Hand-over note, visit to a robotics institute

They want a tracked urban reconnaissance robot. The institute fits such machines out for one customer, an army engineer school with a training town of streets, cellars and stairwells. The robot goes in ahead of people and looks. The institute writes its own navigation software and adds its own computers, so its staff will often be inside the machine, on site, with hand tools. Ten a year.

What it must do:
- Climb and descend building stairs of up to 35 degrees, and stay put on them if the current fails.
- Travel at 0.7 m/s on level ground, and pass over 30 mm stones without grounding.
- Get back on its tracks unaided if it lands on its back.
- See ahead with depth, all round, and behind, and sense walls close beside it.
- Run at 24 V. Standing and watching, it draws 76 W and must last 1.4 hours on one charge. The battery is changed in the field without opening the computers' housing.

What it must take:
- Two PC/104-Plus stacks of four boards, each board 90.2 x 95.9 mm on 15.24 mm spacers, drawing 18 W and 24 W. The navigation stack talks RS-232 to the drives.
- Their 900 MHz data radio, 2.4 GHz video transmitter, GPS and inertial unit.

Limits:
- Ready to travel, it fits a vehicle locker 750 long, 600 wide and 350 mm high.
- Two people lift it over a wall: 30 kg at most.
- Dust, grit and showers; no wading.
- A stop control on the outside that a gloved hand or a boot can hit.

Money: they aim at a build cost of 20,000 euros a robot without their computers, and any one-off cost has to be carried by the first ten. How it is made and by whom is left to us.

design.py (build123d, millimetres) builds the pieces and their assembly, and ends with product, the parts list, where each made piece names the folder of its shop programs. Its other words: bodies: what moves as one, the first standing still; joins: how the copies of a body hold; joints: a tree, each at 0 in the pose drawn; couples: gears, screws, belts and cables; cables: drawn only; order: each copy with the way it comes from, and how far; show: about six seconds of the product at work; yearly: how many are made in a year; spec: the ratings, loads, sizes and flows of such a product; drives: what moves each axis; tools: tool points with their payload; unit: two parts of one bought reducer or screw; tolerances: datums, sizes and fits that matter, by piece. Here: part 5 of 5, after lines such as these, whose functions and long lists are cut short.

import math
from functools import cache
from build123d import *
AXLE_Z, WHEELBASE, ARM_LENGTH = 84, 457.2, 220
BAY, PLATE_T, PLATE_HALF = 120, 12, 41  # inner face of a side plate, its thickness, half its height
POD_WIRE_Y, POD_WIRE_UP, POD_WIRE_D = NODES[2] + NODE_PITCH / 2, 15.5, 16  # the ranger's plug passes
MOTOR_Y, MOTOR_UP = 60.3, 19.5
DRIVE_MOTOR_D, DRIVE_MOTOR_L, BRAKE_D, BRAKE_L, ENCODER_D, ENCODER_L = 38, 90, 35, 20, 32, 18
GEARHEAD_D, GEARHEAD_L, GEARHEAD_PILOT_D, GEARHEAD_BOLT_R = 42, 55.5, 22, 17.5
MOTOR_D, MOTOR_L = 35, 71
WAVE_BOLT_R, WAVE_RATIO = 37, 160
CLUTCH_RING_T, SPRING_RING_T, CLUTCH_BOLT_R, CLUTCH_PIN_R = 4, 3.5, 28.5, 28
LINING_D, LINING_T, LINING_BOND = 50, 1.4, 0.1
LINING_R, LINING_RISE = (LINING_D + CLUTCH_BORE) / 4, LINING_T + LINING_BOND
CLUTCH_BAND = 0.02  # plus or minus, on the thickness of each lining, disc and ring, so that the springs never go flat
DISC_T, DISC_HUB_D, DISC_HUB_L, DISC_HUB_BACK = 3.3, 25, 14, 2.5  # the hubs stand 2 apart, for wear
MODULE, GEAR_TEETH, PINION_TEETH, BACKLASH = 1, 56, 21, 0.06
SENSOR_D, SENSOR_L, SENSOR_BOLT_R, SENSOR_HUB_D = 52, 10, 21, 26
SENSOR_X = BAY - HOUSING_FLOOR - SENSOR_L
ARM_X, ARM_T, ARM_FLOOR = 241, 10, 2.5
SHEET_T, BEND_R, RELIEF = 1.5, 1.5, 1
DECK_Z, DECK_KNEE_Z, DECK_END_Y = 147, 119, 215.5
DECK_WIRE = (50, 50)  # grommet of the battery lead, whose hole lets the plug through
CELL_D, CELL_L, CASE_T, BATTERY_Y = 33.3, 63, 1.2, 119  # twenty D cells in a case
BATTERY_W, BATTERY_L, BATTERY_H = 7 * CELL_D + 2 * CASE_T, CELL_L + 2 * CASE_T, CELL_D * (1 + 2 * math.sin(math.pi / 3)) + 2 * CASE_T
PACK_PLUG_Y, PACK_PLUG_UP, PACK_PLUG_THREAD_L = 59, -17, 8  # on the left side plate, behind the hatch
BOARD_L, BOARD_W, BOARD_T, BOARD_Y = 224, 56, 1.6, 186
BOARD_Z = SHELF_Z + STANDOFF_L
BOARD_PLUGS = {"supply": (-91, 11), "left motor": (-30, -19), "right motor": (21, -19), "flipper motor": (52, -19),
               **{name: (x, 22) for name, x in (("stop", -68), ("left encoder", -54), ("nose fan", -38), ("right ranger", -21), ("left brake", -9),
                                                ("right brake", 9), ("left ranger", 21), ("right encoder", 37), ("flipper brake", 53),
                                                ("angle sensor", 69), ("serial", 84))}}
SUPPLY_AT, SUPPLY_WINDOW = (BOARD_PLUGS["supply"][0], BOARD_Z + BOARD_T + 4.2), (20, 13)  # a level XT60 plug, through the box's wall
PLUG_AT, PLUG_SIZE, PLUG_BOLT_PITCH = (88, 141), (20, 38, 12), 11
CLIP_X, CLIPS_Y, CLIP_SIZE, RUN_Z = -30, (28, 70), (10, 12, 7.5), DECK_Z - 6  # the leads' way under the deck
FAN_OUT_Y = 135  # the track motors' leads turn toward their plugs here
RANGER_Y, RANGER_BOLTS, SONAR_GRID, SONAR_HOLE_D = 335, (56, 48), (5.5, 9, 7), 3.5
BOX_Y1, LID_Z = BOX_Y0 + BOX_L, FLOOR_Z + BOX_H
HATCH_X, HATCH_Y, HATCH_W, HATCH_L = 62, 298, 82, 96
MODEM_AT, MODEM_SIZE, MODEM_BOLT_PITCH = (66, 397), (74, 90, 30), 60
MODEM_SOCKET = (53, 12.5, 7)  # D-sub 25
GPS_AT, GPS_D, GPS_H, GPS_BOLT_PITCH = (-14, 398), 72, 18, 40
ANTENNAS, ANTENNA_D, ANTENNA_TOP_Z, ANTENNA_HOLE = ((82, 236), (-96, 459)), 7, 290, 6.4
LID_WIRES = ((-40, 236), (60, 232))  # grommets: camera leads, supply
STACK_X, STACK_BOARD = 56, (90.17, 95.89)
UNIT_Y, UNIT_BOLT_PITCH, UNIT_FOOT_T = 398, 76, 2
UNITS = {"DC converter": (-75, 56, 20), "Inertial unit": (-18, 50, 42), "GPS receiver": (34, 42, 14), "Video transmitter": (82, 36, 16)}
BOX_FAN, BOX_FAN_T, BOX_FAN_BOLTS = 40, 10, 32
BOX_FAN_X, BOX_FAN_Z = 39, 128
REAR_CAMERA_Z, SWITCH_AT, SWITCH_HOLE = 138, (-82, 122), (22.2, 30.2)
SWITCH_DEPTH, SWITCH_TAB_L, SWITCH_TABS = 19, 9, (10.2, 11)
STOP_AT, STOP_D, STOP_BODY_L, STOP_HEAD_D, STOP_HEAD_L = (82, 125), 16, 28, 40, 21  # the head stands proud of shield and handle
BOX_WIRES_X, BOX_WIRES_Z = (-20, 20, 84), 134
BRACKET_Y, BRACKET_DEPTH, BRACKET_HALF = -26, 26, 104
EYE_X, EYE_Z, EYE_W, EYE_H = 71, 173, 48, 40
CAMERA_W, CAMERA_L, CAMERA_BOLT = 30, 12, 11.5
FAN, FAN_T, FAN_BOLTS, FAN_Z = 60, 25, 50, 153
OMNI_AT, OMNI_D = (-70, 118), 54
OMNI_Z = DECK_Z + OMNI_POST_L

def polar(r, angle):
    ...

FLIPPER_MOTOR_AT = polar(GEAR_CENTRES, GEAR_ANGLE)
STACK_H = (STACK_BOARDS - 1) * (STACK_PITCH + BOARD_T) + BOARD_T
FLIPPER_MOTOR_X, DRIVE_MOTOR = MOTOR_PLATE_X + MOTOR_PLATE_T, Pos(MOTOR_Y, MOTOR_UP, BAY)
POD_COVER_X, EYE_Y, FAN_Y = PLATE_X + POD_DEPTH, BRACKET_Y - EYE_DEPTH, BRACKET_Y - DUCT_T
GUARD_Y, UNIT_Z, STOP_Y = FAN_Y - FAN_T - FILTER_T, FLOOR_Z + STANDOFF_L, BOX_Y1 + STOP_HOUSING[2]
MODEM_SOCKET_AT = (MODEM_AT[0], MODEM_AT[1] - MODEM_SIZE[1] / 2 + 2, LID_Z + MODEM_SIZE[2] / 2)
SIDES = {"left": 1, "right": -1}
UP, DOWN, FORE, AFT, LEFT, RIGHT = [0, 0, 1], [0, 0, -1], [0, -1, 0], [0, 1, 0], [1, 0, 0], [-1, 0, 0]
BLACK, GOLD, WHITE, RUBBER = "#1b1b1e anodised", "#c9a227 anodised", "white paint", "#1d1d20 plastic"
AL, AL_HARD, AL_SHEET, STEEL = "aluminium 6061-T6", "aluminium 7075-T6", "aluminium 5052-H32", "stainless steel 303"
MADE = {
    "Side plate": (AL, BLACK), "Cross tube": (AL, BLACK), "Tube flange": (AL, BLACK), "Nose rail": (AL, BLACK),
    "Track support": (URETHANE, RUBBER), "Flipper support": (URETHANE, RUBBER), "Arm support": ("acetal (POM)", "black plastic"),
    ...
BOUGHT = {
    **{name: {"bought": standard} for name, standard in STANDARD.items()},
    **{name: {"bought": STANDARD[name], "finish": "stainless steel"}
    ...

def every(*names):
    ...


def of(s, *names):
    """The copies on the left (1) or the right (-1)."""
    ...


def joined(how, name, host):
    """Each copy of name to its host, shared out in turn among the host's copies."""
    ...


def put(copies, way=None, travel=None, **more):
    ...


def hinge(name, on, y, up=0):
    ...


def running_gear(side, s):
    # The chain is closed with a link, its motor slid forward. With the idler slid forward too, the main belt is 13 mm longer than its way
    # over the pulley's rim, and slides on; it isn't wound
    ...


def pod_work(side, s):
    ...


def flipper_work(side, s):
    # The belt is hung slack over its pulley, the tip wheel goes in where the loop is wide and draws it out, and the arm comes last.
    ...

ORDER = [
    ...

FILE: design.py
    put("@tube 1", LEFT, 380), put("@tube 2", LEFT, 380), put(of(-1, "Tube screw"), RIGHT, 140), put(every("Nose rail", "Belly rail"), LEFT, 380),
    put(of(-1, "Rail screw"), RIGHT, 140),
    put("@tray", LEFT, 380), put(of(-1, "Tray nut"), RIGHT, 140), put("@angle sensor", LEFT, 170), put("@left wall", LEFT, 330),
    put(of(1, "Tube screw", "Rail screw", "Tray nut"), LEFT, 140), put("@left holder", LEFT, 135), put(of(1, "Front holder screw"), LEFT, 150),
    put("Sensor set screw", [0, *polar(1, 120)], 80),
    put("Belly shell", [0, -1, -1], 60), put("Shell screw", DOWN, 40), put("@nose bar", FORE, 30), put("Fan seal", UP, 30),
    put(every("Cable tie", "Inner crossed tie"), in_place="tied"), put("Outer crossed tie", in_place="tied"),
    *[step for side, s in SIDES.items() for step in running_gear(side, s)],
    # electrics: the pods' leads are plugged in before the deck goes on, and the deck's leads before the lid; the battery goes in from below
    put("Controller board", UP, 70), put("Board screw", UP, 70), put("@box", UP, 140),
    *[step for side, s in SIDES.items() for step in pod_work(side, s)],
    put("@deck", UP, 200), put("Nose screw", FORE, 50), put(of(1, "Deck screw"), LEFT, 140), put(of(-1, "Deck screw"), RIGHT, 140),
    put("@lid", UP, 130), put("Lid screw", UP, 130),
    put("Battery", DOWN, 140), put("Belly hatch", DOWN, 50), put("Belly hatch screw", DOWN, 50),
    *[step for side, s in SIDES.items() for step in flipper_work(side, s)],
    put("Visor pad", UP, 110), put("Visor", UP, 150), put("Shield post", UP, 140), put("@shield", UP, 150), put("Shield screw", UP, 100),
    put("Shield tab", UP, 100),
]


def lead(d, finish, *corners):
    """A cable in the hull along these corners, each rounded to at least four times its diameter where its legs allow."""
    points = [Vector(c) for c in corners]
    legs = [b - a for a, b in zip(points, points[1:])]
    through = [(points[0], legs[0])]
    for k, (before, after) in enumerate(zip(legs, legs[1:])):
        room = min(before.length / (1 if k == 0 else 2), after.length / (1 if k == len(legs) - 2 else 2)) * 0.96
        reach = min(room, 4 * d * max(math.tan(math.radians(before.get_angle(after)) / 2), 0.5))
        through += [(points[k + 1] - before.normalized() * reach, before), (points[k + 1] + after.normalized() * reach, after)]
    through.append((points[-1], legs[-1]))
    return {"d": d, "finish": f"{finish} rubber",
            "through": [["hull", [round(v, 1) for v in p], [round(v, 3) for v in way.normalized()]] for p, way in through]}


STACK_TOP_Z = UNIT_Z + STACK_H


def to_board(plug, z=RUN_Z):
    x, y = BOARD_PLUGS[plug]
    return (x, BOARD_Y + y, z), (x, BOARD_Y + y, BOARD_Z + BOARD_T)


def to_stack(s, x, y, z):
    return (s * STACK_X + x, HATCH_Y + y, z), (s * STACK_X + x, HATCH_Y + y, STACK_TOP_Z)


def from_unit(name, x, y, z):
    middle, _, height = UNITS[name]
    return (middle + x, UNIT_Y + y, UNIT_Z + height), (middle + x, UNIT_Y + y, z)


def over_the_lid(x, y, stack_x):
    """A camera's lead arches from the deck into the lid's grommet and down to the vision stack."""
    u, v = LID_WIRES[0][0] + x, LID_WIRES[0][1] + y
    return (u, 192, DECK_Z + 3), (u, 192, 196), (u, v, 196), (u, v, 140), *to_stack(-1, stack_x, -28, 140)


def through_front_wall(k, plug):
    return (BOX_WIRES_X[k], 244, BOX_WIRES_Z), *to_board(plug, BOX_WIRES_Z)


def from_upper_motor(x, d):
    return (x, MOTOR_Y, UPPER_Z + d / 2), (x, MOTOR_Y, RUN_Z), (x, FAN_OUT_Y, RUN_Z)


def from_lower_motor(x, d):
    """The lead rises between the flipper motor and the upper track motor."""
    y, up = polar(d / 2, 135)
    return (x, MOTOR_Y + y, LOWER_Z + up), (x, 34, 91), (x, 48, RUN_Z), (x, FAN_OUT_Y, RUN_Z)


def modem_core(x, *loop):
    """A thin core loops from the modem over the hatches into the lid's grommet, and on to the navigation stack."""
    (u, v, z), grommet = MODEM_SOCKET_AT, (LID_WIRES[0][0] + x / 4, LID_WIRES[0][1] + 4)
    return (u + x, v - MODEM_SOCKET[2], z), (u + x, v - 30, z), *loop, (*grommet, 184), (*grommet, 150), *to_stack(1, x, -28, 150)


BRAKE_X, FLIPPER_END_X = GEARHEAD_L + DRIVE_MOTOR_L + BRAKE_L / 2 - BAY, FLIPPER_MOTOR_X + MOTOR_L + BRAKE_L
DRIVE_LEADS = {"motor": (4, "black", BRAKE_X - 15, DRIVE_MOTOR_D), "brake": (2.5, "brown", BRAKE_X + 6, BRAKE_D),
               "encoder": (3, "grey", BRAKE_X + 22, ENCODER_D)}
PACK_PLUG_X, PACK_PLUG_Z = BAY - PLUG_SIZE[2] / 2, AXLE_Z + PACK_PLUG_UP
UPPER_Z, LOWER_Z, (FLIPPER_MOTOR_Y, FLIPPER_MOTOR_Z) = AXLE_Z + MOTOR_UP, AXLE_Z - MOTOR_UP, (FLIPPER_MOTOR_AT[0], AXLE_Z + FLIPPER_MOTOR_AT[1])
SWITCH_X, SWITCH_Y, PLUG_Z = SWITCH_AT[0], BOX_Y1 - SWITCH_DEPTH - SWITCH_TAB_L, DECK_Z + PLUG_SIZE[2] / 2
SWITCH_IN_Z, SWITCH_OUT_Z = (SWITCH_AT[1] + s * SWITCH_TABS[1] / 2 for s in (1, -1))

# Rails
#   24 V battery, 14 A running, 29 A for seconds: pack (40 A fuse) - pack plug - deck connector - two-pole main switch (35 A) - controller J1
#     on twin 2.5 mm2, and DC converter on twin 1.5 mm2.
#   24 V motors, 11 A running, 26 A for seconds: 30 A fuse F1 and 30 A relay K1.
#   24 V logic: 2 A fuse F2, ahead of F1, for the nose fan and the 5 V 1 A regulator of processor, encoders, angle sensor and rangers.
#     A comparator on it warns of a flat pack.
#   5 V 10 A and 12 V 3 A: the DC converter, for both stacks and the box fans; the stacks pass them on to cameras, radios, GPS and inertial unit.
# Loads
#   Left and right motor, 4.5 A running, and flipper motor, 2 A: MOSFET bridges that comparators chop at 8.5 A, on J2, J3, J4; twin 1 mm2.
#     The processor sums each motor's heat from its current, and holds it to its running current once it is hot.
#   Left and right encoder: J5, J6. Angle sensor, which serves the flipper motor: J8. Left and right rangers: J9, J10. RS-232 to the navigation stack: J11. Nose fan: J13.
#   Left, right and flipper brake, 0.25 A: J15, J16, J7. They spring on whenever their current fails, and hold 10 N m a track
#     and 171 N m at the flippers.
#   Stop button: J12. One contact feeds K1's coil and the brakes from behind K1, so that a stop stays until the operator arms the drives anew;
#     the other enables the bridges and is read by the processor.
#   All motors sit in the hull, so no lead crosses a joint.
#   Stop button, nose fan and RS-232 take XH plugs, the brakes and sensors PH, so no lead fits a socket with another pin-out.
CABLES = [
    lead(5, "dark grey", (50, BATTERY_Y - BATTERY_L / 2, 90), (70, 72, 80), (85, 70, PACK_PLUG_Z), (BAY - PLUG_SIZE[2], 70, PACK_PLUG_Z)),
    lead(5, "dark grey", (PACK_PLUG_X, 44, PACK_PLUG_Z + PLUG_SIZE[0] / 2), (PACK_PLUG_X, 33.5, 92), (PACK_PLUG_X, 33.5, 114), (96, 44, 131),
         (*DECK_WIRE, 129), (*DECK_WIRE, 172), (84, 24, 160), (108, 62, PLUG_Z),
         (PLUG_AT[0], 98, PLUG_Z), (PLUG_AT[0], PLUG_AT[1] - PLUG_SIZE[1] / 2, PLUG_Z)),
    lead(5, "dark red", (PLUG_AT[0], PLUG_AT[1] + PLUG_SIZE[1] / 2, PLUG_Z), (PLUG_AT[0], 196, PLUG_Z), (96, 200, 196), (*LID_WIRES[1], 196),
         (*LID_WIRES[1], 150), (0, 330, 150),
         (SWITCH_X, 410, SWITCH_IN_Z), (SWITCH_X, SWITCH_Y, SWITCH_IN_Z)),
    lead(5, "dark red", (SWITCH_X, SWITCH_Y, SWITCH_OUT_Z), (SWITCH_X, 405, SWITCH_OUT_Z), (SUPPLY_AT[0], 340, SUPPLY_AT[1]),
         (SUPPLY_AT[0], BOARD_Y + BOARD_W / 2, SUPPLY_AT[1])),
    lead(4, "dark red", *from_unit("DC converter", 0, -6, SWITCH_OUT_Z), (SWITCH_X + 5, 420, SWITCH_OUT_Z), (SWITCH_X + 5, SWITCH_Y, SWITCH_OUT_Z)),
    # motors, brakes, encoders and the hull's sensors
    *[lead(d, finish, *from_upper_motor(-x, across), *to_board(f"left {name}")) for name, (d, finish, x, across) in DRIVE_LEADS.items()],
    *[lead(d, finish, *from_lower_motor(x, across), *to_board(f"right {name}")) for name, (d, finish, x, across) in DRIVE_LEADS.items()],
    lead(4, "black", (FLIPPER_END_X, FLIPPER_MOTOR_Y + 4, FLIPPER_MOTOR_Z + 4), (106, FLIPPER_MOTOR_Y + 4, FLIPPER_MOTOR_Z + 12), (104, 45, RUN_Z),
         (104, 167, RUN_Z), *to_board("flipper motor")),
    lead(2.5, "brown", (FLIPPER_END_X, FLIPPER_MOTOR_Y - 4, FLIPPER_MOTOR_Z + 6), (109, FLIPPER_MOTOR_Y - 4, FLIPPER_MOTOR_Z + 10), (109, 40, RUN_Z),
         (109, 176, RUN_Z), *to_board("flipper brake")),
    lead(3, "grey", (SENSOR_X + 6, 0, AXLE_Z + SENSOR_D / 2), (SENSOR_X + 6, 0, RUN_Z), (114, 60, RUN_Z), (114, 186, RUN_Z),
         *to_board("angle sensor")),
    lead(2, "black", (-8, FAN_Y, FAN_Z - 10), (-8, FAN_Y + 10, FAN_Z - 12), (CLIP_X, 10, RUN_Z), (CLIP_X, 160, RUN_Z),
         *to_board("nose fan")),
    *[lead(3, "grey", (s * (POD_COVER_X - 15.6), RANGER_Y - 24, AXLE_Z + POD_WIRE_UP), (s * 150, POD_WIRE_Y, AXLE_Z + POD_WIRE_UP),
           (s * 107, POD_WIRE_Y, AXLE_Z + POD_WIRE_UP),
           (s * 107, POD_WIRE_Y - 10, BOX_WIRES_Z), *through_front_wall(k, f"{side} ranger")) for (side, s), k in zip(SIDES.items(), (1, 0))],
    lead(3, "grey", *to_stack(1, 28, -28, BOX_WIRES_Z)[::-1], *to_board("serial", BOX_WIRES_Z)),
    lead(3, "yellow", (STOP_AT[0], STOP_Y - STOP_BODY_L, STOP_AT[1]), (STOP_AT[0], 410, STOP_AT[1]), (BOX_WIRES_X[0] - 3, 270, BOX_WIRES_Z + 2),
         (BOX_WIRES_X[0] - 3, 198, BOX_WIRES_Z + 2), *to_board("stop", BOX_WIRES_Z + 2)),
    # cameras
    lead(3, "black", (EYE_X, BRACKET_Y, EYE_Z), (EYE_X, 10, EYE_Z), (20, 50, DECK_Z + 3), (LID_WIRES[0][0] + 3.2, 165, DECK_Z + 3),
         *over_the_lid(3.2, 0, 24)),
    lead(3, "black", (-EYE_X, BRACKET_Y, EYE_Z), (-EYE_X, 10, EYE_Z), (-30, 60, DECK_Z + 3), (LID_WIRES[0][0], 165, DECK_Z + 3),
         *over_the_lid(0, 0, 16)),
    lead(3, "black", (*OMNI_AT, OMNI_Z - CAMERA_L), (*OMNI_AT, DECK_Z + 3), (OMNI_AT[0], 160, DECK_Z + 3), *over_the_lid(-3.2, 0, 8)),
    lead(3, "black", (0, BOX_Y1 - SHEET_T - CAMERA_L, REAR_CAMERA_Z), (0, 400, REAR_CAMERA_Z), *to_stack(-1, 30, 28, REAR_CAMERA_Z)),
    # supply and serial line of the modem
    lead(1.5, "dark red", *modem_core(6, (20, 335, 196), (-45, 320, 202), (-62, 285, 198), (0, 300, 188), (8, 265, 180))),
    lead(1.5, "dark green", *modem_core(-6, (10, 325, 194), (-55, 305, 202), (-66, 268, 196), (-22, 290, 190), (-14, 262, 182))),
    # inside the box
    *[lead(4, "red", *from_unit("DC converter", s * 8, -22, 128), *to_stack(s, -28, 28, 128)) for s in (1, -1)],
    lead(4, "blue", *to_stack(1, -28, -28, 124)[::-1], *to_stack(-1, 32, -26, 124)),
    lead(3, "grey", *from_unit("Inertial unit", 10, -20, 122), *to_stack(1, -16, 28, 122)),
    lead(3, "grey", *from_unit("GPS receiver", 8, -20, 122), *to_stack(1, -4, 28, 122)),
    lead(2.5, "black", *from_unit("GPS receiver", -8, 0, 146), (*GPS_AT, 146), (*GPS_AT, LID_Z)),
    lead(2.5, "black", (*MODEM_AT, LID_Z), (*MODEM_AT, 146), (*ANTENNAS[0], 146), (*ANTENNAS[0], LID_Z - 10)),
    lead(3, "black", *from_unit("Video transmitter", 0, -22, 118), *to_stack(-1, 16, 28, 118)),
    lead(2.5, "black", *from_unit("Video transmitter", 0, 16, 150), (-60, 430, 150), (ANTENNAS[1][0], ANTENNAS[1][1], 150),
         (*ANTENNAS[1], LID_Z - 10)),
    *[lead(2, "black", *from_unit("DC converter", -12 + 4 * s, 20, 112), (s * BOX_FAN_X, 440, BOX_FAN_Z),
           (s * BOX_FAN_X, BOX_Y1 - SHEET_T - BOX_FAN_T, BOX_FAN_Z)) for s in (1, -1)],
]

BODIES = {"hull": []}
for side, s in SIDES.items():
    BODIES[f"{side} track"] = of(s, "Hollow axle", "Axle bearing outer", "Axle sprocket", "Sprocket spacer", "Drive pulley", "Pulley sleeve",
                                 "Main pulley screw", "Flipper pulley screw") + of(s, "Clamp ring")[:1]
    BODIES[f"{side} motor"] = of(s, "Drive motor shaft", "Motor sprocket", "Sprocket set screw")
    BODIES[f"{side} idler"] = of(s, "Idler hub", "Idler bearing outer", "Rear idler", "Idler screw", "Bearing cap", "Cap screw") + of(s, "Clamp ring")[1:]
    BODIES[f"{side} tip idler"] = of(s, "Tip idler", "Tip hub", "Tip bearing outer")
BODIES["flippers"] = every("Flipper shaft", "Key", "Wave gear output", "Clutch driver", "Driver screw", "Clutch lining", "Clutch disc", "Clutch ring",
                           "Clutch pin", "Clutch sleeve", "Clutch spring", "Spring ring", "Clutch screw", "Angle sensor hub", "Sensor set screw",
                           "Arm plate", "Arm hub", "Arm pin",
                           "Arm screw", "Shaft washer", "Shaft screw", "Flipper support", "Wedge screw", "Tip holder", "Tip screw", "Jack screw",
                           "Jack pin", "Tip bearing inner", "Tip clip", "Flipper belt", "Flipper cleat")
BODIES["wave generator"] = every("Wave generator", "Flipper gear", "Gear set screw")
BODIES["flipper rotor"] = every("Flipper rotor", "Flipper pinion", "Pinion set screw")

product = {
    "name": "Tracked urban reconnaissance robot",
    "yearly": 10,
    "pieces": {
        **{name: {"folder": name.lower().replace(" ", "_"), "material": material, "finish": finish} for name, (material, finish) in MADE.items()},
        **BOUGHT,
        "Camera housing": {"folder": "camera_housing", "material": AL, "finish": GOLD, "inside": BLACK},
    },
    "tolerances": {name: {"datums": [[0, LINING_R, 0]], "features": [{"at": [0, LINING_R, thickness], "place": CLUTCH_BAND}]}
                   for name, thickness in (("Clutch lining", LINING_T), ("Clutch disc", DISC_T), ("Clutch ring", CLUTCH_RING_T))},
    "bodies": BODIES,
    "joins": [
        *[[flange, f"Cross tube-{k}", "glue"] for k, name in ((1, "Tube flange"), (2, "Handle flange")) for flange in every(name)],
        *[join for place, hub in (("Axle", "Hollow axle"), ("Idler", "Idler hub"), ("Tip", "Tip hub"))
          for join in joined("press", f"{place} bearing outer", hub)],
        *joined("press", "Shaft bush", "Front holder"), *joined("press", "Key", "Flipper shaft"), *joined("press", "Jack pin", "Arm plate"),
        # These dowel pins are a tap fit, and what keeps them in is the piece at each end
        *joined("press", "Clutch pin", "Clutch driver"), *joined("press", "Arm pin", "Arm plate"),
        *joined("snap", "Axle circlip", "Front holder"), *joined("snap", "Idler circlip", "Rear holder"), *joined("snap", "Tip clip", "Tip holder"),
        *joined("weld", "Main cleat", "Main belt"), *joined("weld", "Flipper cleat", "Flipper belt"),
        *[[lining, plate, "glue"]
          for lining, plate in zip(every("Clutch lining"), ("Clutch driver-1", "Clutch ring-1", "Clutch ring-1", "Clutch ring-2"))],
        *joined("glue", "Tip hub", "Tip idler"),
        *[join for name, host in (("Tray stud", "Battery tray"), ("Belly hatch nut", "Battery tray"), ("Board standoff", "Battery tray"),
                                  ("Deck side nut", "Deck"), ("Deck nut", "Deck"), ("Bracket nut", "Deck"),
                                  ("Box side nut", "Electronics box"), ("Lid nut", "Electronics box"), ("Box standoff", "Electronics box"))
          for join in joined("press", name, host)],
        *[join for name, host in (("Deck grommet", "Deck"), ("Box grommet", "Electronics box"), ("Lid grommet", "Box lid"),
                                  ("Pod grommet", "Side plate"), ("Camera grommet", "Camera bracket"), ("Main switch", "Electronics box"))
          for join in joined("snap", name, host)],
        *[join for name in ("Cable tie", "Inner crossed tie", "Outer crossed tie") for host in ("Nose bar", "Belly shell")
          for join in joined("tie", name, host)],
        # Each half of a hook-and-loop pad is glued to its piece, and the halves peel apart by hand
        *[join for name, host in (("Visor pad", "Camera housing"), ("Visor pad", "Visor"), ("Shield tab", "Visor"), ("Shield tab", "Shield"))
          for join in joined("glue", name, host)],
        *[join for name, host in (("Battery pad", "Deck"), ("Cable clip", "Deck"), ("Camera window", "Camera housing"),
                                  ("Edge seal", "Side plate"), ("Fan seal", "Nose rail"), ("Bar plug", "Nose bar"),
                                  ("Panorama mirror", "Panorama base"), ("Panorama tube", "Panorama base"), ("Panorama cap", "Panorama tube"),
                                  ("Second mirror", "Panorama cap"), ("Glare needle", "Second mirror"),
                                  ("Left edging", "Shield"), ("Right edging", "Shield"), ("Rear edging", "Shield"), ("Panorama collar", "Shield"),
                                  ("Antenna collar", "Shield"), ("Antenna tip", "Video antenna"))
          for join in joined("glue", name, host)],
    ],
    "joints": [
        hinge("flippers", "hull", 0), hinge("wave generator", "hull", 0), hinge("flipper rotor", "hull", *FLIPPER_MOTOR_AT),
        *[joint for side, s in SIDES.items() for joint in (hinge(f"{side} track", "hull", 0), hinge(f"{side} motor", "hull", MOTOR_Y, s * MOTOR_UP),
                                                           hinge(f"{side} idler", "hull", WHEELBASE),
                                                           hinge(f"{side} tip idler", "flippers", ARM_LENGTH))],
    ],
    "couples": [
        {"follows": "wave generator", "drive": "flippers", "ratio": -WAVE_RATIO, "between": ["Wave generator-1", "Wave gear output-1"], "unit": True},
        {"follows": "flipper rotor", "drive": "wave generator", "ratio": -GEAR_TEETH / PINION_TEETH,
         "between": ["Flipper pinion-1", "Flipper gear-1"]},
        *[couple for side, s in SIDES.items() for couple in (
            {"follows": f"{side} motor", "drive": f"{side} track", "between": of(s, "Motor sprocket", "Axle sprocket"), "belt": of(s, "Chain")[0]},
            {"follows": f"{side} idler", "drive": f"{side} track", "between": of(s, "Rear idler") + of(s, "Drive pulley")[:1],
             "belt": of(s, "Main belt")[0]},
            # A tip idler also turns when the flippers swing round a standing pulley
            {"follows": f"{side} tip idler", "drive": f"{side} track", "between": of(s, "Tip idler") + of(s, "Drive pulley")[1:],
             "belt": of(s, "Flipper belt")[0]})],
    ],
    # A track motor (0.62 ohm) gives 0.25 N m at 4.5 A and 3440 rpm with 13 W of copper loss, and 0.47 N m at its bridge's 8.5 A. Through 32.6:1
    # at 78%: 0.8 m/s, and 175 N rated and 330 N peak from both belts; a stair of 35 degrees asks 140 N.
    # The flipper motor gives 0.107 N m at 2 A and 0.44 N m at 8.5 A, through 427:1 at 68%; the clutch slips at that peak. The reducer bears
    # 52 N m rated, 120 N m again and again (righting the robot asks 80) and 191 N m in a knock, which the clutch would pass at a friction of 0.45.
    "drives": [
        *[{"joint": f"{side} track", "by": of(s, "Drive motor", "Drive motor shaft"), "rated": 6.3, "peak": 12, "speed": 630, "brake": True}
          for side, s in SIDES.items()],
        {"joint": "flippers", "by": ["Flipper motor-1", "Flipper rotor-1"], "rated": 31, "peak": 127, "speed": 48, "brake": True},
    ],
    "tools": [{"on": of(s, "Tip holder")[0], "at": [s * ARM_X, ARM_LENGTH, AXLE_Z], "payload_kg": 5.5} for s in SIDES.values()],
    "cables": CABLES,
    "order": ORDER,
    "show": [
        {"move": {"left track": 540, "right track": 540}, "seconds": 1, "steady": True},
        {"move": {"flippers": 180, "left track": 1620, "right track": 1620}, "seconds": 3.8},
        {"move": {"left track": 2160, "right track": 1080}, "seconds": 1.2},
        {"move": {"flippers": 135, "left track": 2520, "right track": 1440}, "seconds": 1},
    ],
    "spec": {"grams": 22000, "size": [508, 639, 290], "volts": 24, "watts": 76, "run_hours": 1.4,
             "loads": [{"joint": "flippers", "newton_metres": 127}]},
}
